**Background**

Research laboratories polish silicon wafers in small batches, often 100 mm and 150 mm on the same day. They need a floor-standing chemical mechanical polisher, which presses a wafer face down on a turning pad wetted with slurry. We expect to sell 20 a year. The maker is a small builder of laboratory machines with two fitters. No tool made for a single piece may cost more than 3,000 euros.

**Goals**

- Take either wafer size, or one of each at once, without a changeover. Wafers are loaded by hand, with at least 80 mm free above the pad.
- Press the wafer with 10 to 60 kPa. Load the pad just around the wafer separately, up to 1.2 times that pressure, so that the wafer's edge isn't polished faster.
- Turn pad and wafers at up to 180 rpm, and sweep the wafers at least 10 mm each way.
- Keep the pad's seat running true within 0.02 mm.
- Dress the pad during a polish.
- Feed two slurries, 150 ml/min each, of pH 2 to 12.

**Constraints**

- Wafers to SEMI M1: 0.525 mm thick at 100 mm, 0.675 mm at 150 mm. Pads are self-adhesive, 406 mm across.
- Floor space 1.1 m wide by 1.2 m deep. Only the operator's screen and keyboard may project further, at the front left.
- Mass up to 700 kg, movable by hand on a level floor.
- Site supplies: three-phase 200 to 220 V, 20 A; air at 0.7 MPa; deionised water and nitrogen at 0.2 MPa; 32 mm waste hose; 100 mm exhaust duct.
- Opening the enclosure stops the pad within 1 s. No raised part may fall when power or air fails.
- If the drain blocks, the machine holds 10 litres without wetting the floor.
- Bearings and guides can be replaced with the splash enclosure in place.
- Build cost below 70,000 euros.

# The design

**What the pad has to carry**

I start with the heaviest polish. At 60 kPa a 150 mm wafer takes 1,060 N. Its retaining ring, at 72 kPa on about 9,600 mm² of face, takes 690 N more, so that head pushes with 1,750 N. The 100 mm head needs 470 N on the wafer, 235 N on the ring and about 190 N for dressing, together 900 N. I assume a friction coefficient of 0.5, which is high for a wet pad.

**One pad, two heads**

One head with exchangeable carriers would be cheapest, but every change of wafer size would be a changeover. Two platens would be the most flexible. Each needs a 424 mm skirt, so two of them with splash room come to about 970 mm. A 200 mm control column then takes the width to 1,170 mm, over the limit.

So both heads share one 406 mm pad, with their axes 105 mm either side of its centre. With 15 mm of sweep, the large wafer's edge reaches 105 + 75 + 15 = 195 mm, inside the pad's 203 mm radius. Its ring overhangs the pad by 13 mm at that end, which I accept.

A separate dresser would need a third spindle, lift and sweep. I put a 190 mm diamond ring around the small carrier instead, pushed down by four 12 mm air cylinders. It covers radii from 10 to 200 mm, so it dresses the whole track of both wafers.

**Turning the platen, and stopping it**

Torque is worst with the sweep toward the heavy head: 0.5 × (1,750 × 0.120 + 900 × 0.090) = 145 N·m. A 3.5 kW, 2,000 rpm servo gives 16.7 N·m, and through a 10:1 gearbox at 95% that is 159 N·m at 200 rpm. This leaves 9% over an assumed friction, so the drag at full load must be measured before release. A 2.5 kW motor would give only 113 N·m. A 5 kW motor would draw about 17 A, and with 5 A for the other drives it would exceed the 20 A supply.

The heads turn at the platen's speed, so friction has almost no moment about their own axes. A 400 W servo each is enough.

The platen is aluminium 6061, about 10 kg against 29 kg in stainless, which helps it stop. A plastic coating keeps the slurry off it. A lapped 8 mm plate of stainless 316 lies on top, driven by three pins, and lifts off with its pad.

Two 7210 angular contact bearings stand 105 mm apart. The large head alone tips the platen with 1,750 × 0.120 = 210 N·m, which puts at most 2 kN on each bearing before the pad's drag is added. The housing's bearing bore and locating spigot are ground in one holding, which centres the spindle in the deck.

**Holding the heads from behind**

The slide lies behind the platen's spindle, under the tub, so the front and left are free for loading. The price is a long overhang. The front rail lies 205 mm behind the spindles and the rear rail 100 mm further back. If the right-hand blocks carry the large head alone, the front one is pulled up with 1,750 × 305 / 100 = 5.3 kN. The pad's drag can add about 1.2 kN. I use size 20 stainless guides with four flanged blocks, and a 100 W servo on a 16 × 5 ball screw.

The mast is 6061 tooling plate, 270 × 45 mm. Both heads bend it with about 680 N·m. Over its free 195 mm it leans roughly 0.001 rad, which lifts the heads 0.24 mm. At 25 mm thick the lift would be 1.4 mm, nearly all of the carriers' 1.5 mm float.

A servo screw with a brake could lift each head, but cost decides for air. The lift only has to reach a stop, and an adjustable M10 bolt sets that height as the pad wears. A 63 mm cylinder at 0.65 MPa pushes with 2,030 N. A 50 mm one gives 1,370 N even at 0.7 MPa and would be pushed off its stop. Each cylinder has a spring rod lock that grips when its air falls.

**Pressing a wafer evenly**

A rigid backing plate would print its own errors on the wafer. Each wafer therefore sits under a silicone membrane loaded by air. The membrane hangs on a 0.6 mm flap, half inside and half outside the wafer's edge, so the air loads just the wafer's area. For loading, vacuum draws the membrane into dimples behind it, and these hold the wafer like suction cups.

The PEEK rings have bores of 101 and 151 mm. Each is loaded through an EPDM diaphragm with its own air. The large one needs about 130 kPa, so its regulator goes to 200. The small carrier tilts on a spherical bearing 12 mm above the pad. The large one tilts on a 1 mm flexure of 17-4PH, turned in one with its guide rod.

Air enters through a rotary union between each spindle's bearings. Its bronze sleeve carries PTFE seals, which run on a hardened 440C rotor.

**Keeping slurry where it belongs**

The tub is PVC, routed from sheet with hot-bent strips welded in. One deep forming, with upstands for platen and mast, would need a former that I expect to cost more than the tooling limit. The floor falls 1.5° to the front and 0.5° to the right, toward the drain. A standing overflow ends 15 mm below the top of the platen's collar, and a level switch trips 10 mm lower still.

Below it all lies a shallow pan, vacuum-formed from 2.5 mm PVC so that it has no seam. It needs only a low former, with 10° of draft. Its hollow is about 820 × 775 × 24 mm, which with the floor's fall to a sump makes 16 litres. A leak sensor in it shuts the water inlet.

Peristaltic pumps feed the slurries, so that inside a pump the slurry touches only a tube and its end fittings. The arm that carries the nozzles is milled acetal and swings aside by hand. A water gun and a nitrogen gun stand in holsters at the tub's front right.

**Frame and skins for twenty a year**

A self-supporting steel bed 100 mm thick would weigh 280 kg. I use a 20 mm ground plate, 56 kg as a blank, on a welded frame of 50 × 50 × 5 tube. The difference, 224 kg, would take the machine past 700 kg. The deck's six seats are faced in one plane after welding, so weld distortion doesn't reach the deck.

Skins, cabinet and roof are 2 mm sheet, laser cut and bent with an inside radius of one thickness, except at the large front corner, which is rolled. That needs no press tools. Bridge plates and spindle housings are milled, and shafts are turned, aged and ground. The membranes and diaphragms are small and soft enough for simple two-part moulds.

I buy motors, gearboxes, guides, bearings, cylinders, regulators, pumps, levelling casters and the controls, except for one interface board.

**Order of assembly**

The fitters weld the frame, then bolt down deck, platen spindle and slide. Electrical cabinet and housing follow, then tub and platen. Next come the bridge, with spindle cartridges built on the bench, and the carriers. Instruments, air hoses, roof, console, covers and doors close the machine.

**Check against the brief**

- **Wafers and loading:** met. Both sizes have their own head, and with the heads up and the slurry arm swung aside the rings hang 98 mm above the pad.
- **Pressure:** the membranes' regulators reach 100 kPa, the rings' 200 kPa and the lifts 2,030 N, which covers the range. Evenness and the ring's ratio are to be tested.
- **Speed and sweep:** speed met without load, with 200 rpm for the pad and 300 for the heads; under full load it hangs on the measured drag. The sweep has 15 mm each way to its buffers. The table's end passes the middle of a limit sensor at 13 mm; that the sensor trips only after 10 mm is to be tested.
- **Runout of 0.02 mm:** to be tested on each machine.
- **Dressing:** met for coverage; the rate is to be tested.
- **Slurry:** flow met by the pumps' rating of 200 ml/min each. Acetal doesn't last at pH 2, so arm and nozzles must change to polypropylene, which lasts at both ends. Aluminium lasts at neither end, so the small carrier's body and flange need a plastic coating like the platen's. Life at pH 2 and 12 is to be tested.
- **Floor space:** met, at 993 × 1,044 mm over hinges, stop button guard and mains inlet, without the console. Its folded arm, along the left side, takes the width to 1,067 mm.
- **Mass:** estimated at 560 kg, to be weighed; moving it by hand on its casters is to be tested.
- **Supplies:** about 17 A of the 20 A by estimate, to be checked against the drives' rated input currents. Air is met, as the lifts need 0.56 MPa to hold 1,750 N, and so are hose and duct, with spigots for the 32 mm hose and 100 mm duct. What 0.2 MPa of water and nitrogen leaves at rinse and guns, after their hoses, has to be worked out.
- **Stopping:** I estimate half a second with the drive's dynamic brake; to be tested.
- **Falling heads:** the rod locks answer this; their grip is to be tested. The ejectors hold a wafer under a raised head through an emergency stop. In a full failure of power or air, a plain ejector would vent the line through its silencer and drop the wafer at once, so each station has a non-return valve. Not met for a long failure: a head's water trap and hoses hold about 0.1 litre, so some 40 ml of leaked air halve the 85 kPa of vacuum. Before release, each line's leakage must be measured and a reservoir sized for it.
- **Blocked drain:** met, with 16 litres.
- **Service:** provided for, to be tried on the first machine. The platen's 180 mm flange passes the tub's 190 mm collar, spindle cartridges come out downward, and the slide's guides leave through a side cover. The lift carriages come off their rails upward, once the bridge's top plate is removed.
- **Cost:** not costed. Air lifts, the shared platen, bent sheet and bought units serve it. Parts and fitters' hours have to be priced against the 70,000 euros.
- **Tools:** not shown. The pan's former and each mould need a quote below 3,000 euros.

One more weak spot has to go before release. The doors are interlocked but not locked, so a hand can enter while the platen runs down. That is a miss: each door needs a switch that keeps it locked until the platen stands still. Three things have to be worked out for it: a safe proof of standstill; a signal that asks for opening, as all 44 pins of the controller's plug are taken; and a way to open in a power cut, when a held wafer has to come out. The model still lacks these locking switches, the vacuum lines' reservoirs, and the new materials and coating against the slurry.

I accept the others. A retaining ring must be changed after 1 mm of wear, because the membrane then has only a third of its 1.5 mm gap left. The console must swing aside before the left door opens, and the slurry arm must be in before the front door shuts.

design.py (build123d, millimetres) builds the pieces and their assembly, and ends with product, the parts list, where each made piece names the folder of its shop programs. Its other words: bodies: what moves as one, the first standing still; joins: how the copies of a body hold; joints: a tree, each at 0 in the pose drawn; holds_by: the pair that keeps a setting, or hand, or load; stops: copies that meet at the end of a range; couples: gears, screws, belts and cables; order: each copy with the way it comes from, and how far; show: about six seconds of the product at work; bends: pressed aside as the other moves; yearly: how many are made in a year; spec: the ratings, loads, sizes and flows of such a product; turn: leaves its place by turning; drives: what moves each axis; tools: tool points with their payload; unit: two parts of one bought reducer or screw; harnesses: wires and cables with their ends, holds and runs, cut to length. Part 1 of 12:

FILE: design.py
"""Single-platen CMP polisher with two heads, for 100 and 150 mm wafers."""
import math
from contextlib import contextmanager
from functools import cache
from typing import NamedTuple

from build123d import *


UP, DOWN, LEFT, RIGHT, FRONT, BACK = (0, 0, 1), (0, 0, -1), (-1, 0, 0), (1, 0, 0), (0, -1, 0), (0, 1, 0)
HERE, CUT = Location(), Mode.SUBTRACT

# Cabinet; the origin is its front left corner on the floor
WIDTH, DEPTH, HEIGHT, CORNER = 970, 940, 1850, 75
T, GAP = 2, 2  # sheet, bent at an inside radius of one thickness; shut line round panels
SKIRT_Z, ARCH_Z, ARCH_RUN, FRONT_ARCH, LEFT_ARCH = 86, 143, 32, (185, 785), (179, 750)
SIDE_SKIN_X = 863
PANEL_Z, FRONT_PANEL_X, LEFT_PANEL_Y, PANEL_DEPTH = (210, 700), (100, 834), (140, 518), 24
LATCH_Z, FRONT_LATCH_X, LEFT_LATCH_Y, PANEL_PIN_IN = 668, (220, 714), (200, 458), 14
NICHE_Y, NICHE_DEPTH, PUMP_Y, PUMP_Z, BLANK_Z, PUMP_PORT_X, PUMP_FACE = (610, 816), 38, 726, (268, 357), 465, 44, 24
BAND_TOP, CEILING_Z, ROOF_Z, WALL_Y = 938, 1706, 1755, 670
JAMB_X, JAMB_Y, COLUMN_X, COLUMN_WALL_X = 684, 160, 720, 770
DOOR_IN, DOOR_T, DOOR_Z, HEADER_IN = 14, 8, (951, 1750), 24
POST_X, POST_Y = (DOOR_IN, DOOR_IN + 40), (WALL_Y - 50, WALL_Y)
HINGE_Z, HINGE_OFF, CATCH_Z, HANDLE_Z, FRONT_DOOR_OPEN = (1018, 1372, 1656), 6, 1732, 1391, 90
FRONT_DOOR_SWING, LEFT_DOOR_SWING = 164, 177  # until they meet the meter and the cabinet
CABINET_BACK, REAR_HINGE_Z = 936, (875, 1165, 1455, 1745)
EXHAUST, EXHAUST_D, EXHAUST_Z, LAMPS, TOWER = (445, 450), 100, (1686, 1969), ((167, 330), (652, 330)), (900, 70)
TOWER_BASE, TOWER_TIER, TOWER_CAP = 122, 39, 7
CLEAT, CLEAT_HOLE, NUT_PLATE_T = (48, 30, 5), 34, 4  # nut plates are spot-welded behind sheet

# Frame and deck
TUBE, TUBE_WALL, FRAME_Z, CASTER_IN = 50, 5, (145, 770), 100
RAIL_IN, STUD_Y, BEARER_X, PAD_Y = T + TUBE / 2, 570, (110, 620), (100, 360, 630)
RAIL_Z = FRAME_Z[0] + TUBE / 2, FRAME_Z[1] - TUBE / 2
DECK_X, DECK_Y, DECK_Z = (70, 660), (60, 664), (780, 800)
PAN_X, PAN_Y, PAN_T, PAN_LIP, PAN_DEPTH, PAN_DRAFT, PAN_FALL = (26, WIDTH - 26), (80, DEPTH - 56), 2.5, (48, 14), 24, 10, 6
PAN_TOP, SUMP = FRAME_Z[0] + TUBE + PAN_T, (WIDTH / 2, 482)

# Fits: a spigot's play, a press fit's interference, a k5 bearing seat's excess, and the groove's depth for an O-ring of 1.5 cord
SLIP, TIGHT, K5, GLAND = 0.04, 0.04, 0.01, 1.15

# Platen and tub
PLATEN, PLATEN_D, PAD_Z, PAD_T, PLATE_Z, SKIRT_D = (370, 320), 406, 948, 3, 937, 424
SPINDLE_TOP, PLATEN_BEARING_Z, MOTOR_PLATE_Z = 912, (750, 855), (616, 632)
SPIGOT_D, SPIGOT_H = 14, 3  # at both ends of each pillar, they centre the gearbox under the spindle
PVC, TUB_X, TUB_Y, TUB_CORNER = 5, (100, 650), (102, 622), 40
TUB_FLOOR, DRAIN, SOCKET, COAMING_TOP = 861, (570, 128), 18, 930  # the floor's height at the drain
FLOOR_FALL, DRAIN_FALL, WELD_GAP = (1.5, 0.5), 2, 0.3  # degrees: the floor to the front and to the right, the outlet to the rear
COUPLING_Z, DRAIN_FLANGE_T, OVERFLOW_FOOT = 635, 10, 220  # waste line and overflow part behind the front panel
STRAINER_D, LET_IN = 44, 1  # the tub's wall is let into the rim before it is welded
RIM_TOP, KERB_H = BAND_TOP + PVC, 6
OVERFLOW, LEVEL_Z, OVERFLOW_TOP, COLLAR_TOP = (520, 290), 882, 892, 907  # the overflow stands under the platen, clear of spray and shards
HOLSTERS, HOLSTER_TOP = ((612, 80), (638, 46)), 1058
GUN_TURN = (228, 200)
ARM_PIVOT, ARM_OUT, ARM_SWING, ARM_LENGTH, ARM_Z, ARM_TOP = (56, 134), -58, 73, 256, (1008, 1040), 1058
ARM_BRACKET_T, ARM_BRACKET_W = 8, 70  # it bears a hand of 200 N on the arm's tip

# Bridge, about its middle plane, and the spindles, about their axes
SWEEP, SWEEP_AT, HEAD_X, HEAD_Z, LIFT = 15, 13, 105, 1024, 100
DROP, SPARE_STROKE = HEAD_Z - PAD_Z, (7, 3)  # what the cylinder has left below and above the lift's stops
SWEEP_RAIL_Y, TABLE_HALF, TABLE_Y, TABLE_Z = (525, 625), 150, (474, 658), (830, 845.5)
SCREW_Y, SCREW_Z, SCREW_LEAD, SCREW_X, NUT_X = 448, 825, 5, (385, 555), 100
SWEEP_MOTOR_X = SCREW_X[1] + 90  # the motor stands out beside the tub, and is changed with the side skin off
SENSOR_IN = 2  # the table's end passes the middle of a limit sensor so far before its buffer
SENSOR_D, SENSOR_Z = 18, (-18, TABLE_Z[0] - DECK_Z[0] - 3)  # it is screwed up through the deck, and is set and changed from the base
MAST_HALF, MAST_Y, BRIDGE_HALF, BRIDGE_Z, FACE_Y, TOP_PLATE_Z = 135, (555, 600), 170, (1040, 1313), (440, 460), 1297
CARRIAGE_HALF, CARRIAGE_Y, CARRIAGE_Z, LIFT_RAIL_X, LIFT_BLOCK_Z = 68, (84, 96), (1140, 1300), 45, (1175, 1260)
LUG_Z, CYLINDER_Y = (TOP_PLATE_Z - LIFT + DROP - 40, TOP_PLATE_Z - LIFT + DROP), 182
STOP_TOP, SLOT_FLOOR = LUG_Z[0] - DROP, LUG_Z[0] - DROP - 16  # a bolt sets each head's working height as the pad wears
HOOD_Y, HOOD_TOP = (424, 483, 573), (1540, 1548)
NOSE_Z, HOUSING_H = {100: 1166, 150: 1118}, 110  # by wafer size
COVER_R, COVER_Z = {100: 61, 150: 49}, {100: (1243, 1463), 150: (1203, 1472)}
NOSE_D, NOSE_CAP_H, HEAD_BEARING_Z, SHAFT_TOP, SOCKET_Z = 82, 8, (11, 66), 100, 73  # above the spindle's nose
UNION_SEAL_Z = {100: (28.5, 39.5, 50.5, 61.5), 150: (29, 45, 61)}
UNION_PORTS = {100: ((-9, 52, 34), (0, 66, 45), (9, 52, 56)), 150: ((-6, 52, 37), (6, 66, 53))}  # air for conditioner (left only), ring and membrane
UNION_Z, ROTOR_D = (HEAD_BEARING_Z[0] + 13, HEAD_BEARING_Z[1]), 38
RELIEF_D, RELIEF_BELOW, RELIEF_RAMP = {100: 58, 150: 59}, 3, 14  # each port opens in a relief, whose ramp leads the O-rings back into the bore
FLANGE_Z, FERRULE_Z, RING_TOP, RING_PORT = (94, 111), 61, 15, 10  # above the ring's face; the last is a port's distance from the axis
SHAFT_WAYS = {100: (RING_PORT, -RING_PORT, 0), 150: (RING_PORT, 0)}  # x of each port's air way down the shaft
RING_D, RING_PCD, PUSHER_R, PUSHER_Z, CONDITIONER_UP = {100: 136, 150: 192}, {100: 126, 150: 174}, 66, (66, 94), 8
RING_FACE_D = {100: 124, 150: RING_D[150]}
PUSHER_STROKE, PUSHER_PLATE_Z = 10, (42, 50)  # the diamond ring goes 2 past the pad's face
FLOAT, ROD_SEAL_Z = 1.5, 47  # of each carrier on its diaphragm, each way
MEMBRANE_T, MEMBRANE_GAP, MEMBRANE_PILOT, LIP_GAP = 1.5, 1.5, 56, 1.5  # vacuum draws a membrane back by its gap, onto the dimples
DIMPLE_R, DIMPLE_DEPTH = {100: (18, 35), 150: (18, 33, 48, 63)}, 2
MEMBRANE_FACE = {100: 0.55, 150: 0.7}  # a wafer's thickness behind the ring's face (SEMI M1)
BACKING_Z = {wafer: face + MEMBRANE_T + MEMBRANE_GAP for wafer, face in MEMBRANE_FACE.items()}
HEAD_TURN, PUSHER_TURN = {100: -11, 150: -31}, 75

# A membrane hangs on a thin flap, half inside the wafer's edge and half outside, so that its air loads just the wafer's area.
# It floats in the ring, which is changed after 1 mm of wear: then a third of the gap behind the membrane is left
FLAP_W, FLAP_T, FLAP_Z, MEMBRANE_WALL = 4, 0.6, 9, 3.5
LIP_SEAT, LIP_SEAT_D = {100: 12, 150: RING_TOP - LIP_GAP}, {wafer: wafer + 13 for wafer in RING_D}
BACKING_R, PLATE_SEAL_D = {wafer: wafer / 2 - MEMBRANE_WALL - 0.5 for wafer in RING_D}, 125

# The 100 mm carrier floats and tilts under a diaphragm, whose chamber has air of its own. What this pushes more than the membrane
# loads the ring: 94 kPa give it 1.2 times the 69 kPa on the wafer
DIAPHRAGM_D, FOLD, TILT, BALL_Z, BALL_D, GUIDE_D = 104, 6, 1, 12, 18, 12
BASE_RIM_TOP, BASE_TOP, KEY_HOLE = 19.5, 23.5, 7.5
HANGER_PLATE_D, HANGER_PLATE_Z, BRIM_D, BRIM_Z = 94, (BASE_TOP + LIP_GAP, 31), 144, (27, 31)
GUIDE_SEAT_D, GUIDE_SEAT_Z, HANGER_SHOULDER = 14, (HANGER_PLATE_Z[1] + FLOAT, 56), 12
PIN_GLAND_D, PIN_GLAND_Z = 24, (BALL_Z + 5.5, HANGER_PLATE_Z[0])

# Control column: places on its face, as (x, z)
WINDOW, REGULATORS = 68, [(x, z) for z in (1663, 1518) for x in (777, 896)]
OPEN_GAUGE, PANE_GAUGES, METER = (777, 1372), ((896, 1372), (896, 1224)), (783, 1222)
SWITCH_PLATES, SWITCH_UP = ((773, 1078), (901, 1078)), 30
START_PLATE, STOP_PLATE, START_HOLES, STOP_HOLES = (832, 955), (817, 856), (-38, 38), (-57, -9, 66)
INSTRUMENT_Y = 64
MOUNTING_T, MOUNTING_OFF = 4, 18  # gear plate and air plate, and their faces from the wall

# Ways for cables and hoses through the cabinet's wall and the rear skin, as (x, z), or through the cabinet's floor, as (x, y)
GROMMET_D, GLAND_D, POST_H, MOUNT_H = 32, 22.3, 110, 5
SWEEP_WAY, AIR_WAY, CONTROL_WAY, ROOF_WAY, FLOOR_WAY, CONSOLE_WAY = (SWEEP_MOTOR_X + 70, 822), (830, 1380), (918, 1460), (918, 1690), (68, 780), (531, 690)
FEED_D, PLATEN_BUNDLE, FLOOR_GLAND_D = 15, 17, 25
FLOOR_GLANDS, SENSOR_WAY, EARTH_WAY = {"Feed gland": (162, 712), "Motor gland": (572, 790)}, (175, 815), (785, 720)  # in the cabinet's floor, as (x, y)
LEAD_UP, TUBE_UP, TUBE_X = 162, 124, 40  # where cables and tubes leave a head's motor, and the tubes' lane beside its axis
LEAD_Z = {wafer: z + HOUSING_H + LEAD_UP + LIFT / 2 - DROP for wafer, z in NOSE_Z.items()}  # at half stroke
LEAD_GLANDS = {wafer: (PLATEN[0] + x, LEAD_Z[wafer]) for wafer, x in ((100, -11), (150, 11))}
TUBE_GLANDS = {100: (PLATEN[0] - HEAD_X + TUBE_X, 1390), 150: (PLATEN[0] + HEAD_X + TUBE_X, 1360)}
BULKHEADS = {"water": (740, 300), "nitrogen": (790, 300), "air": (840, 300), "slurry 1": (110, PUMP_Z[0]), "slurry 2": (110, PUMP_Z[1])}
ISOLATOR, EARTH_POINT = (235, 975), (740, 860)  # the main breaker's axis, and x, y of the stud in the cabinet's floor
STUD_FLANGE, STRAP_IN, STRAP_Z, STRAP_LENGTH = 1, 70, (1230, 1390), 235  # a rear door's earth wire runs down along its hinge line
INLET, DRAIN_PORT, WATER_VALVE, THERMOMETER = (160, 480), (DRAIN[0], 280), (660, 380), (PLATEN[0], 160)

# Console
SHOULDER, ELBOW, SHOULDER_Z, ELBOW_Z, BEAM_SLOPE = (-55, STUD_Y), (-55, 15), (760, 815), (610, 720), 12
CONSOLE_TURN, LINK_Z, POLE, SCREEN_Z, SCREEN_Y = 90, (722, 742), (-311, 115), 1075, 37
POLE_SIZE, POLE_CLAMP_Z, CONSOLE_BUNDLE = (50, 30), 862, 9.4
TRAY, TRAY_SIZE, TRAY_TOP, TRAY_TURN = (-345, -90), (535, 200), 760, -4
BRACKET_T, BLOCK_Z, BEAM_WALL, TRAY_T = 20, 630, 5, 3  # they bear a hand of 200 N on the tray, swung right out

IVORY, GREEN, WHITE, GREY = "#d6d8cd paint", "#677d75 paint", "#f1f2f2 paint", "#a3a7a7 paint"
BLACK_AL, TUB_GREY = "#232122 anodised aluminium", "#55586b plastic"
SHEET, STEEL, AL, AL_SHEET, SS = "steel DC01", "mild steel S235", "aluminium 6061-T6", "aluminium 5052-H32", "stainless steel 316"
SHAFT_STEEL, RACE_STEEL = "stainless steel 17-4PH", "stainless steel 440C"


def span(middle, size):
    return middle - size / 2, middle + size / 2


def mid(pair):
    return (pair[0] + pair[1]) / 2


def size(pair):
    return pair[1] - pair[0]


def wider(pair, by):
    return pair[0] - by, pair[1] + by


def polar(r, angle):
    return r * math.cos(math.radians(angle)), r * math.sin(math.radians(angle))


def circle(pcd, count, z, start=0):
    return [(*polar(pcd / 2, start + 360 * k / count), z) for k in range(count)]


def corners(w, h, z, centre=(0, 0)):
    return [(x, y, z) for x in span(centre[0], w) for y in span(centre[1], h)]


def on_front(x, z, y=0):
    return Plane((x, y, z), RIGHT, FRONT).location


def on_left(y, z, x=0):
    return Plane((x, y, z), FRONT, LEFT).location


def on_rear(x, z, y):
    return Plane((x, y, z), LEFT, BACK).location


def along_x(x, y, z):
    return Plane((x, y, z), BACK, RIGHT).location


# Where the modules stand
PLATEN_AT, BRIDGE_AT = Pos(*PLATEN), Pos(PLATEN[0] + SWEEP_AT, 0)
LIFT_AT = {100: BRIDGE_AT * Pos(-HEAD_X, PLATEN[1]), 150: BRIDGE_AT * Pos(HEAD_X, PLATEN[1])}
SPINDLE_AT = {wafer: at * Pos(0, 0, NOSE_Z[wafer]) for wafer, at in LIFT_AT.items()}
HEAD_AT = {wafer: at * Pos(0, 0, HEAD_Z) * Rot(0, 0, HEAD_TURN[wafer]) for wafer, at in LIFT_AT.items()}
PUSHER_AT, PUSHER_PORT = [Rot(0, 0, PUSHER_TURN + 90 * k) for k in range(4)], 72
SWEEP_RAIL_AT = [Pos(PLATEN[0], y, DECK_Z[1]) for y in SWEEP_RAIL_Y]
SWEEP_BLOCK_AT = [BRIDGE_AT * Pos(x, y, DECK_Z[1]) for x in (-HEAD_X, HEAD_X) for y in SWEEP_RAIL_Y]
SWEEP_STOP_AT = [Pos(PLATEN[0], mid(SWEEP_RAIL_Y), DECK_Z[1]) * Rot(0, 0, a) * Pos(TABLE_HALF + SWEEP, 0) for a in (0, 180)]
SENSOR_AT = [at * Pos(-SENSOR_IN, 0, -size(DECK_Z)) for at in SWEEP_STOP_AT]
SUPPORT_AT = [along_x(x, SCREW_Y, SCREW_Z) for x in (SCREW_X[1] + 12, SCREW_X[0] - 12)]
SWEEP_MOTOR_AT, BALL_NUT_AT = on_left(SCREW_Y, SCREW_Z, SWEEP_MOTOR_X), BRIDGE_AT * along_x(NUT_X, SCREW_Y, SCREW_Z)
LIFT_RAIL_AT = [on_front(x, BRIDGE_Z[1] - 135, FACE_Y[0] - PLATEN[1]) * Rot(0, 0, 90) for x in (-LIFT_RAIL_X, LIFT_RAIL_X)]
LIFT_BLOCK_AT = [on_front(x, z, FACE_Y[0] - PLATEN[1]) * Rot(0, 0, 90) for x in (-LIFT_RAIL_X, LIFT_RAIL_X) for z in LIFT_BLOCK_Z]
HEAD_MOTOR_AT = Pos(0, 0, HOUSING_H) * Rot(0, 180, 0)
ARM_AT, TRAY_AT = Pos(*ARM_PIVOT) * Rot(0, 0, ARM_OUT), Pos(*TRAY, TRAY_TOP) * Rot(0, 0, TRAY_TURN)
FRONT_PIVOT, LEFT_PIVOT = (JAMB_X - 1, DOOR_IN - HINGE_OFF), (DOOR_IN - HINGE_OFF, POST_Y[0] - 1)
FRONT_DOOR_W, LEFT_DOOR_W = FRONT_PIVOT[0] - DOOR_IN - DOOR_T - GAP, LEFT_PIVOT[1] - 18
FRONT_DOOR_AT = Pos(*FRONT_PIVOT) * Rot(0, 0, FRONT_DOOR_OPEN) * on_front(0, 0, HINGE_OFF)
LEFT_DOOR_AT = on_left(LEFT_PIVOT[1], 0, DOOR_IN)
FRONT_JAMB_AT = on_front(FRONT_PIVOT[0], 0, DOOR_IN)
# On a door's outer face, from its hinge line: hinges, handle, catches and interlock
FRONT_HINGES, LEFT_HINGES = [Pos(0, z) for z in HINGE_Z], [Pos(0, z) * Rot(0, 0, 180) for z in HINGE_Z]
JAMB_HINGE_AT = [FRONT_JAMB_AT * at for at in FRONT_HINGES]
FRONT_HANDLE, FRONT_CATCH, FRONT_LOCK = Pos(-595, HANDLE_Z) * Rot(0, 0, 180), Pos(-590, CATCH_Z), Pos(-543, CATCH_Z)
LEFT_HANDLE, LEFT_CATCH, LEFT_LOCK = Pos(535, HANDLE_Z), Pos(532, CATCH_Z), Pos(488, CATCH_Z)
CLIP_IN, MAGNET_D, MAGNET_H = 22, 10, 10
FRONT_CLIP, LEFT_CLIP = Pos(CLIP_IN - FRONT_DOOR_W, DOOR_Z[0]), Pos(LEFT_DOOR_W - CLIP_IN - 6, DOOR_Z[0])
SILL_MAGNETS = [tuple((at * Pos(0, 0, -DOOR_T / 2)).position)[:2] for at in (FRONT_JAMB_AT * FRONT_CLIP, LEFT_DOOR_AT * LEFT_CLIP)]
ON_HEADER = Pos(0, 0, DOOR_IN - HEADER_IN)
FRONT_PANEL_AT, LEFT_PANEL_AT = on_front(mid(FRONT_PANEL_X), mid(PANEL_Z)), on_left(mid(LEFT_PANEL_Y), mid(PANEL_Z))
NICHE_AT = along_x(NICHE_DEPTH + T, mid(NICHE_Y), mid(PANEL_Z))
PUMP_AT, BLANK_AT = [on_left(PUMP_Y, z, NICHE_DEPTH) for z in PUMP_Z], on_left(mid(NICHE_Y), BLANK_Z, NICHE_DEPTH)
CABINET_Z, CABINET_MID = (FRAME_Z[1], HEIGHT), (WIDTH / 2, mid((WALL_Y, CABINET_BACK)))
CABINET_FLOOR_AT = Pos(*CABINET_MID, FRAME_Z[1]) * Rot(0, 180, 0)
REAR_DOOR_W, REAR_FACE = WIDTH / 2 - GAP, CABINET_BACK + GAP + PANEL_DEPTH
REAR_PIVOTS = [(-HINGE_OFF, CABINET_BACK + 1), (WIDTH + HINGE_OFF, CABINET_BACK + 1)]
REAR_DOOR_AT = [on_rear(REAR_DOOR_W / 2, mid(CABINET_Z), REAR_FACE), on_rear(WIDTH - REAR_DOOR_W / 2, mid(CABINET_Z), REAR_FACE) * Rot(0, 0, 180)]
REAR_HINGE_AT = [[Plane((x, CABINET_BACK + 1, z), FRONT, out).location for z in REAR_HINGE_Z] for x, out in ((0, LEFT), (WIDTH, RIGHT))]
MULLION_AT = on_rear(WIDTH / 2, mid(CABINET_Z), CABINET_BACK + GAP)
GEAR_PLATE_AT = on_rear(WIDTH / 2, mid(CABINET_Z), WALL_Y + T + MOUNTING_OFF)
EARTH_SEATS = {"Cabinet earth stud": Pos(*EARTH_POINT, FRAME_Z[1] + T), "Frame earth stud": along_x(BEARER_X[1] + TUBE / 2 + STUD_FLANGE, 800, RAIL_Z[1])}
WALL_STUD_AT = [along_x(T + STUD_FLANGE, CABINET_BACK - STRAP_IN, STRAP_Z[1]), on_left(CABINET_BACK - STRAP_IN, STRAP_Z[1], WIDTH - T - STUD_FLANGE)]
SKIN_STUD_AT = on_front(INLET[0] + 60, INLET[1] - 90, DEPTH - T - STUD_FLANGE)
DOOR_STUD_AT = [on_front(x, STRAP_Z[0], REAR_FACE - T - STUD_FLANGE) for x in (STRAP_IN, WIDTH - STRAP_IN)]
INSTRUMENT_AT = on_front(0, 0, INSTRUMENT_Y)
SCREEN_AT, WATER_VALVE_AT = on_front(POLE[0], SCREEN_Z, SCREEN_Y), on_front(*WATER_VALVE, DEPTH - T)


class Screws(NamedTuple):
    """A set of like screws or dowels: the points under their heads, and the way that the heads face."""
    kind: str
    d: int
    length: int
    out: tuple
    points: list

    def places(self, frames=HERE):
        frames = [frames] if isinstance(frames, Location) else frames
        return [frame * Plane(point, z_dir=self.out).location for frame in frames for point in self.points]


class Port(NamedTuple):
    """Where a bought unit takes a plug, wires or a hose: the place on its face, the way out, and the way along its pins."""
    by: str
    at: tuple
    out: tuple
    row: tuple = None
    ways: int = 1  # of a row of terminals
    size: float = 0  # their pitch, or the hose's diameter


WASHER_T, LUG_T, PAN_WASHER_T = 0.5, 0.8, 1.2  # a wave washer as fitted, a ring terminal, and DIN 9021 M5
ROUND_SOCKETS, SOCKET_H = {"M8": 8, "M12": 12, "M17": 17, "M23": 23}, 6
G18 = 9.73  # pipe thread G1/8, ISO 228
PITCH = {3: 0.5, 4: 0.7, 5: 0.8, 6: 1, 8: 1.25, G18: 0.907, 10: 1.5, 12: 1.75, SENSOR_D: 1}
CLEARANCE = {3: 3.4, 4: 4.5, 5: 5.5, 6: 6.6, 8: 9, 10: 11}
CAP_HEAD = {3: 5.5, 4: 7, 5: 8.5, 6: 10, 8: 13, 10: 16}
BUTTON_HEAD = {3: 5.7, 4: 7.6, 5: 9.5, 6: 10.5, 8: 14}
KEY = {3: 2.5, 4: 3, 5: 4, 6: 5, 8: 6, 10: 8}

# Screws of frame and housing
EDGE = T + CLEAT_HOLE
FOOT_CLEATS = [(x, EDGE, 90) for x in (220, 700)] + [(x, y, a) for x, a in ((EDGE, 0), (WIDTH - EDGE, 180)) for y in (220, 480)]
RIM_CLEATS = [(x, EDGE, 90) for x in (120, 390, 570)] + [(x, y, a) for x, a in ((EDGE, 0), (COLUMN_WALL_X - CLEAT_HOLE, 180)) for y in (300, 560)]
COLUMN_CLEATS = [(WIDTH - EDGE, 170, 180), (WIDTH - EDGE, 570, 180), (COLUMN_WALL_X + EDGE, 400, 0), (mid(POST_X), POST_Y[0] + CLEAT_HOLE + 1, 90)]
HEADER_CLEATS = [(x, HEADER_IN + EDGE, 90) for x in (260, 600)] + [(HEADER_IN + EDGE, y, 0) for y in (260, 500)]
LID_CLEATS = [(x, EDGE, 90) for x in (150, 480, 810)] + [(x, 610, a) for x, a in ((EDGE, 0), (WIDTH - EDGE, 180))]
CEILING_HANGERS = [(250, 640), (700, 640)]
CASTER_SCREWS = Screws("Hexagon", 8, 16, DOWN, corners(70, 70, 128))
FOOT_SCREWS = Screws("Cap", 5, 16, UP, [(x, y, FRAME_Z[1] + CLEAT[2]) for x, y, _ in FOOT_CLEATS])
CABINET_SCREWS = Screws("Cap", 5, 10, UP, [(x, y, FRAME_Z[1] + T) for x in (EDGE, WIDTH - EDGE) for y in (720, 850)])
PAN_SCREWS = Screws("Cap", 5, 10, UP, [(x, y, PAN_TOP + PAN_WASHER_T) for x in (EDGE, WIDTH - EDGE) for y in (220, 850)])
SIDE_SKIN_SCREWS = Screws("Button", 5, 10, RIGHT, [(WIDTH, y, z) for y in (130, 450, 790) for z in RAIL_Z])
REAR_SKIN_SCREWS = Screws("Button", 5, 10, BACK, [(x, DEPTH, z) for x in (130, 485, 840) for z in RAIL_Z])
WALL_SCREWS = Screws("Button", 5, 10, BACK, [(x, WALL_Y + T, z) for x in (mid(POST_X), COLUMN_WALL_X + 18, WIDTH - 18) for z in (1000, 1350, 1700)])
CLINCH_D, MULLION_T = {4: 5.4, 5: 6.4}, 4  # the holes of clinch nuts
COLUMN_HATCH = (60, 610), (1000, 1690)
SIDE_COVER_SCREWS = Screws("Button", 4, 8, RIGHT, [(WIDTH + T, y, z) for y in (48, 622) for z in (1010, 1345, 1680)])
SWEEP_HATCH = (406, 660), (794, 900)
SWEEP_COVER_SCREWS = Screws("Button", 4, 8, RIGHT, [(WIDTH + T, y, z) for row, z in zip(([mid(SWEEP_HATCH[0])], wider(SWEEP_HATCH[0], -15)), wider(SWEEP_HATCH[1], 10)) for y in row])
RIM_SCREWS = Screws("Button", 5, 10, UP, [(x, y, RIM_TOP) for x, y, _ in RIM_CLEATS])  # set in sealant
ROOF_SCREWS = Screws("Button", 5, 10, UP, [(x, y, ROOF_Z + T) for x, y, _ in COLUMN_CLEATS])
HEADER_SCREWS = Screws("Button", 5, 10, UP, [(x, y, ROOF_Z + T) for x, y, *_ in HEADER_CLEATS + CEILING_HANGERS])
LID_SCREWS = Screws("Button", 5, 10, UP, [(x, y, HEIGHT) for x, y, _ in LID_CLEATS])
EXHAUST_SCREWS = Screws("Button", 4, 14, DOWN, circle(134, 4, CEILING_Z - 8, 45))
TOWER_SCREWS = Screws("Button", 4, 10, UP, circle(38, 3, 4, 90))
TOWER_TIE = Screws("Countersunk", 4, 130, UP, [(0, 0, TOWER_BASE + 3 * TOWER_TIER + TOWER_CAP)])
PUMP_SCREWS, BLANK_SCREWS = (Screws("Button", 4, 30, UP, corners(w, 54, PUMP_FACE)) for w in (104, 130))
LEAF_SCREWS = Screws("Button", 4, 10, UP, [(22, y, 4) for y in (-20, 20)])
DOOR_SCREWS = Screws("Button", 4, 12, UP, [(-22, y, 4) for y in (-20, 20)])
HANDLE_SCREWS = Screws("Button", 4, 12, UP, [(-6, y, 4) for y in (-44, 44)])
STRIKE_SCREW = Screws("Countersunk", 4, 16, DOWN, [(0, 0, -DOOR_T - 1)])
TONGUE_T, TONGUE_X, DOOR_SWITCH_GRIP = 1.5, -5, 32  # of a door's interlock
DOOR_KEY_SCREWS = Screws("Button", 4, 14, DOWN, [(4, y, -DOOR_T - TONGUE_T) for y in (-8, 8)])
DOOR_SWITCH_SCREWS = Screws("Cap", 4, 35, BACK, [(x, CEILING_Z + DOOR_SWITCH_GRIP - CATCH_Z, -50) for x in (-10, 10)])
REAR_LEAF_SCREWS = Screws("Button", 4, 10, UP, [(12, y, 3) for y in (-17, 17)])
REAR_DOOR_SCREWS = Screws("Button", 4, 10, UP, [(-12, y, 3) for y in (-17, 17)])
MULLION_SCREWS = Screws("Countersunk", 5, 10, UP, corners(36, size(CABINET_Z) - 30, 0))
CAM_SCREW = Screws("Button", 5, 10, DOWN, [(0, 0, -PANEL_DEPTH - 7)])

# Screws of deck and platen. These, those of slide, bridge, spindles and carriers, and those of pivots and latch cams are set in medium thread locker
DECK_SCREWS = Screws("Cap", 8, 20, UP, [(x, y, DECK_Z[1] - 9) for x in BEARER_X for y in PAD_Y])
PLATEN_HOUSING_SCREWS = Screws("Cap", 8, 30, UP, circle(158, 6, DECK_Z[1] + 16))
SEAL_CAP_SCREWS = Screws("Cap", 5, 16, UP, circle(105, 4, PLATEN_BEARING_Z[1] + 28))
BEARING_CAP_SCREWS = Screws("Cap", 5, 20, DOWN, circle(105, 4, PLATEN_BEARING_Z[0] - 13))
PLATEN_SCREWS = Screws("Cap", 8, 30, UP, circle(110, 6, PLATE_Z - 9))
PILLAR_TOP_SCREWS = Screws("Cap", 10, 35, UP, corners(160, 160, DECK_Z[1] - 11))
PILLAR_FOOT_SCREWS = Screws("Cap", 10, 35, DOWN, corners(160, 160, MOTOR_PLATE_Z[0]))
PILLARS = [(PLATEN[0] + x, PLATEN[1] + y) for x, y, _ in PILLAR_TOP_SCREWS.points]
PLATEN_MOTOR_SCREWS = Screws("Cap", 8, 30, UP, circle(130, 4, size(MOTOR_PLATE_Z), 45))
DRIVE_PINS = Screws("Dowel", 8, 16, UP, circle(300, 3, PLATE_Z + 3, 30))

# Screws of the oscillation slide. Rails, blocks, supports and nut bracket are screwed from below, and are reached from the base.
# With the table at its right buffer, on two jack screws and held down by two more, they slide out through the surround's right side
SERVICE_AT, KEY_WAY_D, JACKS, HOLD_DOWNS = Pos((SWEEP - SWEEP_AT) / 2, 0), 14, [(x, TABLE_Y[0] + 10) for x in (-40, 40)], [(x, mid(SWEEP_RAIL_Y)) for x in (-80, 80)]
SWEEP_RAIL_SCREWS = Screws("Cap", 6, 30, DOWN, [(60 * k + 30, 0, -size(DECK_Z)) for k in range(-3, 3)])
SWEEP_BLOCK_SCREWS = Screws("Cap", 5, 20, DOWN, corners(40, 53, 20))
MAST_SCREWS = Screws("Cap", 8, 25, DOWN, [(x, y, TABLE_Z[0] + 9) for x in (-110, 0, 110) for y in span(mid(MAST_Y), 22)])
MAST_DOWELS = Screws("Dowel", 8, 24, UP, [(x, mid(MAST_Y), TABLE_Z[1] + 12) for x in (-55, 55)])
DATUM_PINS = Screws("Dowel", 6, 20, UP, [(x, 13, 3.5) for x in (-150, 150)])  # the rear rail is pushed against them
SKIRT_SCREWS = Screws("Set", 5, 16, FRONT, [(x, MAST_Y[0] - 16, COAMING_TOP + 7) for x in (-110, 110)])
STOP_SCREWS = Screws("Cap", 6, 30, UP, [(x, 0, 20) for x in (44, 64)])
SUPPORT_SCREWS = Screws("Cap", 6, 30, FRONT, [(x, DECK_Z[0] - SCREW_Z, 0) for x in (-23, 23)])
NUT_SCREWS = Screws("Cap", 5, 20, UP, [(*polar(19, a), 25) for a in (30, 150, 210, 330)])
NUT_BRACKET_SCREWS = Screws("Cap", 6, 30, FRONT, [(TABLE_Y[0] + 9 - SCREW_Y, -14.5, z) for z in (-40, 40)])
SWEEP_MOTOR_SCREWS = Screws("Cap", 4, 12, DOWN, circle(46, 2, -5, 45))
MOTOR_FOOT_SCREWS = Screws("Cap", 6, 20, BACK, [(x, -15, 22) for x in (-28, 28)])

# Screws of the bridge and spindles
CHEEK_SCREWS = [Screws("Cap", 8, 40, (side, 0, 0), [(side * (BRIDGE_HALF - 9), mid(MAST_Y), z) for z in (1070, 1170, 1260)]) for side in (-1, 1)]
CHEEK_DOWELS = [Screws("Dowel", 8, 24, (-side, 0, 0), [(side * (MAST_HALF - 12), mid(MAST_Y), z) for z in (1100, 1230)]) for side in (-1, 1)]
FACE_SCREWS = Screws("Cap", 6, 25, FRONT, [(x, FACE_Y[0] + 7, z) for x in (-152.5, 152.5) for z in (1088, 1148, 1208, 1268)])
TOP_PLATE_SCREWS = Screws("Cap", 8, 25, UP, [(x, y, BRIDGE_Z[1] - 9) for x in (-152.5, 152.5) for y in (490, 545)] + [(x, 570, BRIDGE_Z[1] - 9) for x in (-50, 50)])
TOP_EDGE_SCREWS = Screws("Cap", 6, 25, FRONT, [(x, FACE_Y[0] + 7, TOP_PLATE_Z + 8) for x in (-20, 20)])
LIFT_RAIL_SCREWS = Screws("Cap", 4, 20, UP, [(60 * k, 0, 9.5) for k in range(-2, 3)])
LIFT_BLOCK_SCREWS = Screws("Cap", 4, 12, UP, corners(26, 26, 31.5))
LUG_SCREWS = Screws("Cap", 6, 20, FRONT, [(x, CARRIAGE_Y[0] + 6.5, z) for x in (-10, 10) for z in span(mid(LUG_Z), 24)])
HOUSING_SCREWS = Screws("Cap", 8, 25, BACK, [(x, CARRIAGE_Y[1], z) for x in (-17, 17) for z in (1184, 1216)])
HOUSING_DOWELS = Screws("Dowel", 6, 20, BACK, [(x, CARRIAGE_Y[1] - 2, 1200) for x in (-17, 17)])
NOSE_CAP_SCREWS = Screws("Countersunk", 4, 16, DOWN, circle(68, 4, 0, 45))
STOP_BOLTS = Screws("Hexagon", 10, 25, UP, [(x, mid(FACE_Y), STOP_TOP - 6.4) for x in (-HEAD_X, HEAD_X)])
FLUSH_NIPPLES, GREASE_NIPPLES = (Screws("Nipple", 6, 5, out, [(x, mid(CARRIAGE_Y), z) for x in (-LIFT_RAIL_X, LIFT_RAIL_X)]) for out, z in zip((DOWN, UP), CARRIAGE_Z))
CYLINDER_SCREWS = Screws("Cap", 8, 20, DOWN, corners(56.5, 56.5, -7))  # ISO 21287
ROD_SCREW = Screws("Cap", 10, 55, DOWN, [(0, 0, -size(LUG_Z))])
HEAD_MOTOR_SCREWS = Screws("Cap", 5, 16, DOWN, circle(70, 4, -7, 45))
MOTOR_EARTH_SCREW = Screws("Cap", 5, 10, BACK, [(17, 30 + LUG_T + WASHER_T, -85)])
HOUSING_EARTH_SCREW = Screws("Cap", 5, 10, UP, [(-30, 74, HOUSING_H + LUG_T + WASHER_T)])  # its seat is masked against the anodising
COVER_SCREWS = {wafer: [Screws("Button", 4, 10, (side, 0, 0), [(side * r, y, 97) for y in (12, 58)]) for side in (-1, 1)] for wafer, r in COVER_R.items()}
PORT_PLUGS = {wafer: Screws("Set", 6, 10, BACK, [(x, CARRIAGE_Y[0] - 0.5, z) for x, _, z in ports]) for wafer, ports in UNION_PORTS.items()}  # set in thread sealant
HOOD_SCREWS = Screws("Button", 5, 10, UP, [(x, HOOD_Y[2] + 16, BRIDGE_Z[1] + T) for x in (-130, 40, 105)])
BRIDGE_POSTS = Screws("Post", 6, 8, UP, [(x, y, BRIDGE_Z[1]) for x, y in ((0, 540), (TUBE_X - HEAD_X - 11, 590), (TUBE_X + HEAD_X - 11, 590))])
DUCT_SCREWS = Screws("Cap", 5, 40, RIGHT, [(-MAST_HALF - 5, 526, z) for z in (1100, 1230)])
DUCT_FRONT_SCREWS = Screws("Button", 3, 8, FRONT, [(12.5, -24.5, z + 30 * k) for z in (66, 186) for k in range(3)])

# Screws of the carriers
RING_SCREWS = {100: Screws("Countersunk", 3, 8, UP, [at for turn in (30, 60) for at in circle(RING_PCD[100], 4, BASE_RIM_TOP, PUSHER_TURN + turn)]),  # between the cylinders
               150: Screws("Countersunk", 4, 35, UP, circle(RING_PCD[150], 12, 43))}
RING_INSERTS = {wafer: Screws("Insert", screws.d + 2, 2 * screws.d, UP, [(x, y, RING_TOP) for x, y, _ in screws.points]) for wafer, screws in RING_SCREWS.items()}
MEMBRANE_SCREWS = Screws("Countersunk", 4, 12, UP, circle(110, 3, 22, PUSHER_TURN + 30))
BASE_SCREWS = Screws("Countersunk", 4, 25, DOWN, circle(2 * DIMPLE_R[100][-1], 3, BACKING_Z[100] + DIMPLE_DEPTH, PUSHER_TURN))
HANGER_SCREWS = Screws("Shoulder", 5, 9.5, DOWN, circle(52, 3, HANGER_PLATE_Z[0] - FLOAT + HANGER_SHOULDER, PUSHER_TURN + 30))
BRIM_SCREWS = Screws("Countersunk", 3, 8, UP, circle(BRIM_D - 9, 8, BRIM_Z[1], PUSHER_TURN + 22.5))
FERRULE_PINS = Screws("Dowel", 6, 20, UP, [(*polar(22, a), FERRULE_Z + 6) for a in (90, 240)])  # not opposite: the carrier seats only with its ports in line
CARRIER_KEY_SCREWS = Screws("Countersunk", 3, 8, UP, circle(100, 2, 43))
FLANGE_SCREWS = Screws("Cap", 5, 25, UP, circle(60, 4, FLANGE_Z[1], PUSHER_TURN - 45))
PUSHER_SCREWS = Screws("Cap", 4, 35, RIGHT, [(76, y, 77) for y in (-10, 10)])
HOLDER_SCREWS = Screws("Countersunk", 4, 35, DOWN, [(76, y, CONDITIONER_UP + 4) for y in (-19, 19)])
DIAMOND_SCREWS = Screws("Countersunk", 4, 12, DOWN, circle(170, 4, CONDITIONER_UP + 0.5, PUSHER_TURN - 45))
GIMBAL_SCREWS = Screws("Countersunk", 3, 8, UP, circle(69, 6, 25))
INNER_CLAMP_SCREWS = Screws("Countersunk", 4, 12, DOWN, circle(101, 6, 25.5, 30))
OUTER_CLAMP_SCREWS = Screws("Countersunk", 4, 25, UP, circle(RING_PCD[150], 3, 43, 15))

# Screws of the slurry arm, instruments, electrics and console
ARM_POST_SCREWS = Screws("Cap", 5, 25, DOWN, [(*polar(21, a), BAND_TOP - ARM_BRACKET_T) for a in (0, 120, 240)])
ARM_BRACKET_SCREWS = Screws("Cap", 8, 30, DOWN, [(BEARER_X[0] + x, ARM_PIVOT[1] + y, DECK_Z[0]) for x, y in ((38, -22), (38, 22), (66, 0))])
ARM_LID_SCREWS = Screws("Cap", 4, 35, DOWN, [(x, 0, ARM_Z[0] + 5) for x in (70, 150)])
PANE_SCREWS, BEZEL_SCREWS = Screws("Button", 3, 8, UP, corners(70, 70, 0)), Screws("Button", 3, 14, UP, corners(105, 102, 8))
SWITCH_PLATE_SCREWS = Screws("Button", 3, 8, UP, corners(64, 104, T))
START_PLATE_SCREWS = Screws("Button", 3, 8, UP, [(x, y, T) for x in (-82, 0, 82) for y in (-32, 32)])
STOP_PLATE_SCREWS = Screws("Button", 3, 8, UP, [(x, y, T) for x in (-101, 0, 101) for y in (-33, 33)])
INSTRUMENT_POSTS = [(x, z) for x in (750, 945) for z in (1305, 1720)]
INSTRUMENT_SCREWS = Screws("Button", 5, 10, DOWN, [(x, z, -T) for x, z in INSTRUMENT_POSTS])
DISTRIBUTOR_SCREWS = Screws("Cap", 4, 8, UP, [(x, 0, 3) for x in (-16, 16)])
UNIT_SCREWS = Screws("Button", 4, 8, DOWN, [(x, 0, -T) for x in (-18, 18)])
GEAR_PLATE_SCREWS = Screws("Cap", 6, 12, UP, [(x, y, 0) for x in (-385, 385) for y in (-400, 20, 440)])
AIR_UNIT_SCREWS = Screws("Cap", 4, 8, UP, [(0, y, 3) for y in (-52, 52)])
INLET_AT, INLET_HOLE, INLET_SCREWS = on_rear(*INLET, DEPTH), 50, Screws("Cap", 4, 20, UP, corners(60, 60, 8))
DRAIN_FLANGE_SCREWS = Screws("Button", 4, 12, UP, circle(54, 4, DRAIN_FLANGE_T / 2 + T, 45))
BRACKET_SCREWS = Screws("Cap", 10, 35, LEFT, [(-BRACKET_T, y, z) for y in span(STUD_Y, 24) for z in (653, 702)])
PIVOT_SCREW = Screws("Countersunk", 8, 20, UP, [(0, 0, 8)])
POLE_SCREWS = Screws("Cap", 8, 40, DOWN, [(x, POLE[1], LINK_Z[0]) for x in span(POLE[0], 28)])
RISER_SCREWS = Screws("Cap", 6, 30, DOWN, [(x, 55, LINK_Z[0] - TRAY_TOP) for x in (-25, 25)])
TRAY_SCREWS = Screws("Button", 5, 12, UP, corners(240, 90, 0, (0, 30)))
VESA_SCREWS = Screws("Button", 4, 14, DOWN, corners(100, 100, -63))  # VESA 100
SCREEN_SCREWS = Screws("Button", 3, 14, DOWN, corners(330, 180, -24, (0, 32)))
VESA_POLE_SCREWS = Screws("Countersunk", 6, 20, UP, [(0, y, -55) for y in (-35, 35)])
POLE_CLAMP_SCREWS = Screws("Cap", 5, 40, FRONT, [(x, -POLE_SIZE[1] / 2, z) for x in (-12, 12) for z in span(POLE_CLAMP_Z, 20)])
ELBOW_COVER_SCREW = Screws("Button", 5, 10, UP, [(0, 0, T)])
CABLE_COVER_SCREWS = Screws("Button", 3, 8, FRONT, [(0, -28, z) for z in (45, 195)])


# Features that many pieces share; each works on the part that is being built

def sketch_plane(axis, at):
    """Square to the axis. Its two coordinates are x, y for Z; y, z for X; x, z for Y."""
    return {"X": Plane.YZ.offset(at), "Y": Plane.XZ.offset(-at), "Z": Plane.XY.offset(at)}[axis]


def outline(points, plane):
    """A polygon; a third number rounds that corner."""
    with BuildSketch(plane) as sketch:
        Polygon(*[p[:2] for p in points], align=None)
        for u, v, radius in (p for p in points if len(p) > 2 and p[2]):
            fillet(sketch.vertices().sort_by_distance((u, v, 0))[0], radius)
    return sketch.sketch


def pull(sketch, axis, ends, mode):
    extrude(sketch, size(ends), dir={"X": RIGHT, "Y": BACK, "Z": UP}[axis], mode=mode)


def prism(axis, points, ends, mode=Mode.ADD):
    pull(outline(points, sketch_plane(axis, ends[0])), axis, ends, mode)


def block(x, y, z, mode=Mode.ADD, r=0, axis="Z"):
    """Between limits, or centred where one size is given; r rounds the edges along the axis."""
    x, y, z = (s if isinstance(s, tuple) else span(0, s) for s in (x, y, z))
    u, v, ends = {"X": (y, z, x), "Y": (x, z, y), "Z": (x, y, z)}[axis]
    with BuildSketch(sketch_plane(axis, ends[0])) as sketch:
        with Locations((mid(u), mid(v))):
            RectangleRounded(size(u), size(v), r) if r else Rectangle(size(u), size(v))
    pull(sketch.sketch, axis, ends, mode)


def rounds(d, ends, centres=((0, 0),), axis="Z", mode=Mode.ADD):
    with BuildSketch(sketch_plane(axis, ends[0])) as sketch:
        with Locations(*[tuple(c[:2]) for c in centres]):
            Circle(d / 2)
    pull(sketch.sketch, axis, ends, mode)


def bores(d, ends, centres=((0, 0),), axis="Z"):
    rounds(d, ends, centres, axis, CUT)


def hexagon(flats, ends, mode=Mode.ADD):
    prism("Z", [polar(flats / math.sqrt(3), 60 * k) for k in range(6)], ends, mode)


def turned(points, mode=Mode.ADD):
    """Radii and heights, revolved about z."""
    revolve(outline(points, Plane.XZ), Axis.Z, mode=mode)


def stepped(start, *steps, mode=Mode.ADD):
    """A shaft or bore along z from start; each step is its diameter and the height at which it ends."""
    heights = [start] + [z for _, z in steps]
    turned([(0, start), *[(d / 2, z) for (d, top), foot in zip(steps, heights) for z in (foot, top)], (0, heights[-1])], mode)


def lead_in(length, *rims):
    """Chamfers the circular edges about z that are given by diameter and height."""
    circles = edges().filter_by(GeomType.CIRCLE)
    chamfer([e for e in circles for d, z in rims if abs(2 * e.radius - d) < 0.15 and (e.arc_center - Vector(0, 0, z)).length < 0.01], length)


def neck(root, ends):
    """A groove round a shaft, down to the root diameter."""
    turned([(root / 2, ends[0]), (root, ends[0]), (root, ends[1]), (root / 2, ends[1])], CUT)


def sleeve(outside, bore, ends, edge=0):
    rounds(outside, ends)
    bores(bore, ends)
    if edge:
        lead_in(edge, *[(d, z) for d in (outside, bore) for z in ends])


def round_nose(r, back, ends, mode=Mode.ADD):
    """Half round at the front, with flat sides that run back."""
    with BuildSketch(Plane.XY.offset(ends[0])) as sketch:
        with BuildLine():
            Polyline((r, 0), (r, back), (-r, back), (-r, 0))
            ThreePointArc((-r, 0), (0, -r), (r, 0))
        make_face()
    pull(sketch.sketch, "Z", ends, mode)


def arc_groove(centre, r, width, start, sweep, ends):
    with BuildSketch(Plane.XY.offset(ends[0])) as sketch:
        with BuildLine(mode=Mode.PRIVATE):
            path = CenterArc(centre, r, start, sweep)
        SlotArc(path.edge(), width)
    pull(sketch.sketch, "Z", ends, CUT)


def folded(axis, path, ends, t=T):
    """Sheet that lies to the left of the path, bent at each corner; a third number is the outer radius of a rolled corner."""
    points = [Vector(*p[:2]) for p in path]
    ways = [(b - a).normalized() for a, b in zip(points, points[1:])]
    near, far = [], []
    for given, point, before, after in zip(path, points, ways[:1] + ways, ways + ways[-1:]):
        turn, across = before.cross(after).Z, Vector(UP).cross(before + after) * (t / (1 + before.dot(after)))
        outer = given[2] if len(given) > 2 else 2 * t
        radii = (0, 0) if abs(turn) < 1e-6 else (outer, outer - t) if turn > 0 else (outer - t, outer)
        near.append((point.X, point.Y, radii[0]))
        far.append((point.X + across.X, point.Y + across.Y, radii[1]))
    prism(axis, near + far[::-1], ends)


def pan(w, h, depth):
    """Sheet with its face at z = 0 and four flanges folded down; the corners are relieved and closed."""
    folded("Y", [(w / 2, -depth), (w / 2, 0), (-w / 2, 0), (-w / 2, -depth)], span(0, h - 4 * T))
    folded("X", [(h / 2, -depth), (h / 2, 0), (-h / 2, 0), (-h / 2, -depth)], span(0, w - 4 * T))
    for side in (-1, 1):
        block(span(side * (w - T) / 2, T), h - 2 * T, (-depth, -2 * T))


def box_tube(w, h, wall, length):
    block(w, h, (0, length), r=wall + 2)
    block(w - 2 * wall, h - 2 * wall, (0, length), CUT, r=2)


def cut_at(profile, screws, frames, own):
    tool = revolve(outline(profile, Plane.XZ), Axis.Z, mode=Mode.PRIVATE)
    with Locations(*[own.inverse() * place for place in screws.places(frames)]):
        add(tool, mode=CUT)


def clear(screws, frames=HERE, own=HERE, sunk=0):
    """Clearance holes for a set of screws that stands at frames, in a piece that stands at own; sunk is the counterbore's depth."""
    r, floor = CLEARANCE[screws.d] / 2, -screws.length
    if screws.kind == "Countersunk":
        head = 1.125 * screws.d
        top = [(r, r - head), (head, 0), *([(head + 0.75, 0), (head + 0.75, sunk), (0, sunk)] if sunk else [(head, 0.1), (0, 0.1)])]
    elif sunk:
        head = CAP_HEAD[screws.d] / 2 + 0.5
        top = [(r, 0), (head, 0), (head, sunk), (0, sunk)]
    else:
        top = [(r, 0), (0, 0)]
    cut_at([(0, floor), (r, floor), *top], screws, frames, own)


def tapped(screws, frames=HERE, own=HERE, past=2):
    """Tapped holes: the thread goes so many pitches past the screw's tip, and the core hole as far again."""
    pitch = PITCH[screws.d]
    r, core, end = screws.d / 2, (screws.d - pitch) / 2, -screws.length - past * pitch
    cut_at([(0, end - past * pitch), (core, end - past * pitch), (core, end), (r, end), (r, 0.5), (0, 0.5)], screws, frames, own)


def clinch_holes(screws, frames=HERE, own=HERE):
    r = CLINCH_D[screws.d] / 2
    cut_at([(0, -screws.length), (r, -screws.length), (r, 0), (0, 0)], screws, frames, own)


def reamed(dowels, frames=HERE, own=HERE, play=0):
    """Holes for a set of dowels, in the piece that holds them or in the one that they locate; they run on past both ends."""
    r, floor = (dowels.d + play) / 2, -dowels.length - 1
    cut_at([(0, floor), (r, floor), (r, 1), (0, 1)], dowels, frames, own)


def sockets(name):
    """Sockets, terminals and hose ports of a bought unit."""
    for port in PORTS[name].values():
        kind, *sizes = port.by.split()
        with Locations(Plane(port.at, x_dir=port.row, z_dir=port.out)):
            if kind == "fitting":
                Cylinder(port.size / 2 + 2.5, 2 * SOCKET_H)
                Cylinder(port.size / 2, 2 * SOCKET_H + 4, mode=CUT)
            elif kind in ROUND_SOCKETS:
                Cylinder(ROUND_SOCKETS[kind] / 2, 2 * SOCKET_H)
                Cylinder(ROUND_SOCKETS[kind] / 2 - 1, 2 * SOCKET_H, mode=CUT)
                Cylinder(ROUND_SOCKETS[kind] / 2 - 2, 2 * SOCKET_H)
            elif kind == "ferrule":
                with GridLocations(port.size, 0, port.ways, 1):
                    Cylinder(min(0.4 * port.size, 3), 16, mode=CUT)
            elif kind == "pluggable":
                Box(float(sizes[0]) * int(sizes[1]) + 1, 2 * float(sizes[0]), 16, mode=CUT)
            elif kind == "D-sub":
                Box(1.4 * int(sizes[0]) + 5, 9, 12, mode=CUT)
            elif kind != "lead":
                Box(12.5, {"RJ45": 10, "USB-A": 5}[kind], 4, mode=CUT)


def thread(d, start, end, male=False, pitch=None):
    return {"male": male, "d": d, "pitch": pitch or PITCH[d], "from": list(start), "to": list(end)}


def threads_for(screws, grip):
    """The tapped holes of a bought unit, which begin grip below the screws' heads."""
    way = Vector(screws.out)
    return [thread(screws.d, Vector(p) - way * grip, Vector(p) - way * (screws.length + PITCH[screws.d])) for p in screws.points]


PIECES, PORTS = {}, {}


def made(name, material, finish, **words):
    def enter(function):
        PIECES[name] = {"folder": function.__name__.removeprefix("make_"), "material": material, "finish": finish, **words}
        return cache(function)
    return enter

def bought(name, sold_as, finish=None, grams=None, ports=None, **words):
    PIECES[name] = {"bought": sold_as, **{k: v for k, v in dict(finish=finish, grams=grams, **words).items() if v}}
    PORTS[name] = ports
    return cache


def hose_port(d, at, out):
    return Port("fitting", at, out, size=d)


# Standard parts

def shank(d, length):
    return [(0, -length), (d / 2, -length)]


@cache
def make_cap_screw(d, length):
    with BuildPart() as part:
        r = CAP_HEAD[d] / 2
        turned([*shank(d, length), (d / 2, 0), (r, 0), (r, 0.9 * d), (0.9 * r, d), (0, d)])
        hexagon(KEY[d], (0.45 * d, d), CUT)
    return part.part


@cache
def make_button_screw(d, length):
    with BuildPart() as part:
        r, h = BUTTON_HEAD[d] / 2, 0.55 * d
        turned([*shank(d, length), (d / 2, 0), (r, 0), (r, 0.15 * h), (0.9 * r, 0.4 * h), (0.48 * r, h), (0, h)])
        hexagon(0.62 * d, (0.3 * h, h), CUT)
    return part.part


@cache
def make_countersunk_screw(d, length):
    with BuildPart() as part:
        turned([*shank(d, length), (d / 2, -0.62 * d), (1.12 * d, 0), (0, 0)])
        hexagon(0.62 * d, (-0.4 * d, 0), CUT)
    return part.part


@cache
def make_set_screw(d, length):
    with BuildPart() as part:
        turned([*shank(d, length), (d / 2, 0), (0, 0)])
        hexagon(d / 2, (-d / 2, 0), CUT)
    return part.part


SPANNER, NUT_H, THIN_NUT_H = {4: 7, 5: 8, 6: 10, 8: 13, 10: 16}, {4: 3.2, 5: 4.7}, {6: 3.2, 10: 5}


@cache
def make_hexagon_screw(d, length):
    with BuildPart() as part:
        turned([*shank(d, length), (d / 2, 0), (0, 0)])
        hexagon(SPANNER[d], (0, 0.64 * d))
    return part.part


@cache
def make_thin_nut(d):
    with BuildPart() as part:
        hexagon(SPANNER[d], (0, THIN_NUT_H[d]))
        Hole(d / 2)
    return part.part


@cache
def make_nut(d):
    with BuildPart() as part:
        hexagon(SPANNER[d], (0, NUT_H[d]))
        Hole(d / 2)
    return part.part


@cache
def make_spring_washer(d):
    with BuildPart() as part:
        sleeve(2 * d, d + 0.3, (0, WASHER_T))
    return part.part


@cache
def make_dowel(d, length):
    with BuildPart() as part:
        rounds(d, (0, length))
        chamfer(part.edges().filter_by(GeomType.CIRCLE), d / 10)
    return part.part


@cache
def make_o_ring(bore, cord):
    with BuildPart() as part:
        Torus((bore + cord) / 2, cord / 2)
    return part.part


BEARINGS = {7006: (30, 55, 13), 7210: (50, 90, 20)}  # ISO 15


@cache
def make_inner_ring(number):
    bore, outside, width = BEARINGS[number]
    with BuildPart() as part:
        rounds(bore + 0.32 * (outside - bore), (0, width))
        bores(bore, (0, width))
    return part.part


@cache
def make_outer_ring(number):
    bore, outside, width = BEARINGS[number]
    with BuildPart() as part:
        rounds(outside, (0, width))
        bores(bore + 0.32 * (outside - bore) + 0.1, (0, width))
    return part.part


# Frame

FRONT_RAIL_AT = [along_x(CORNER, RAIL_IN, z) for z in RAIL_Z]
REAR_RAIL_AT = [along_x(T + TUBE, DEPTH - RAIL_IN, z) for z in RAIL_Z]
LEFT_RAIL_AT = [on_rear(RAIL_IN, z, CORNER) for z in RAIL_Z]
RIGHT_RAIL_AT = [on_rear(WIDTH - RAIL_IN, z, T + TUBE) for z in RAIL_Z]
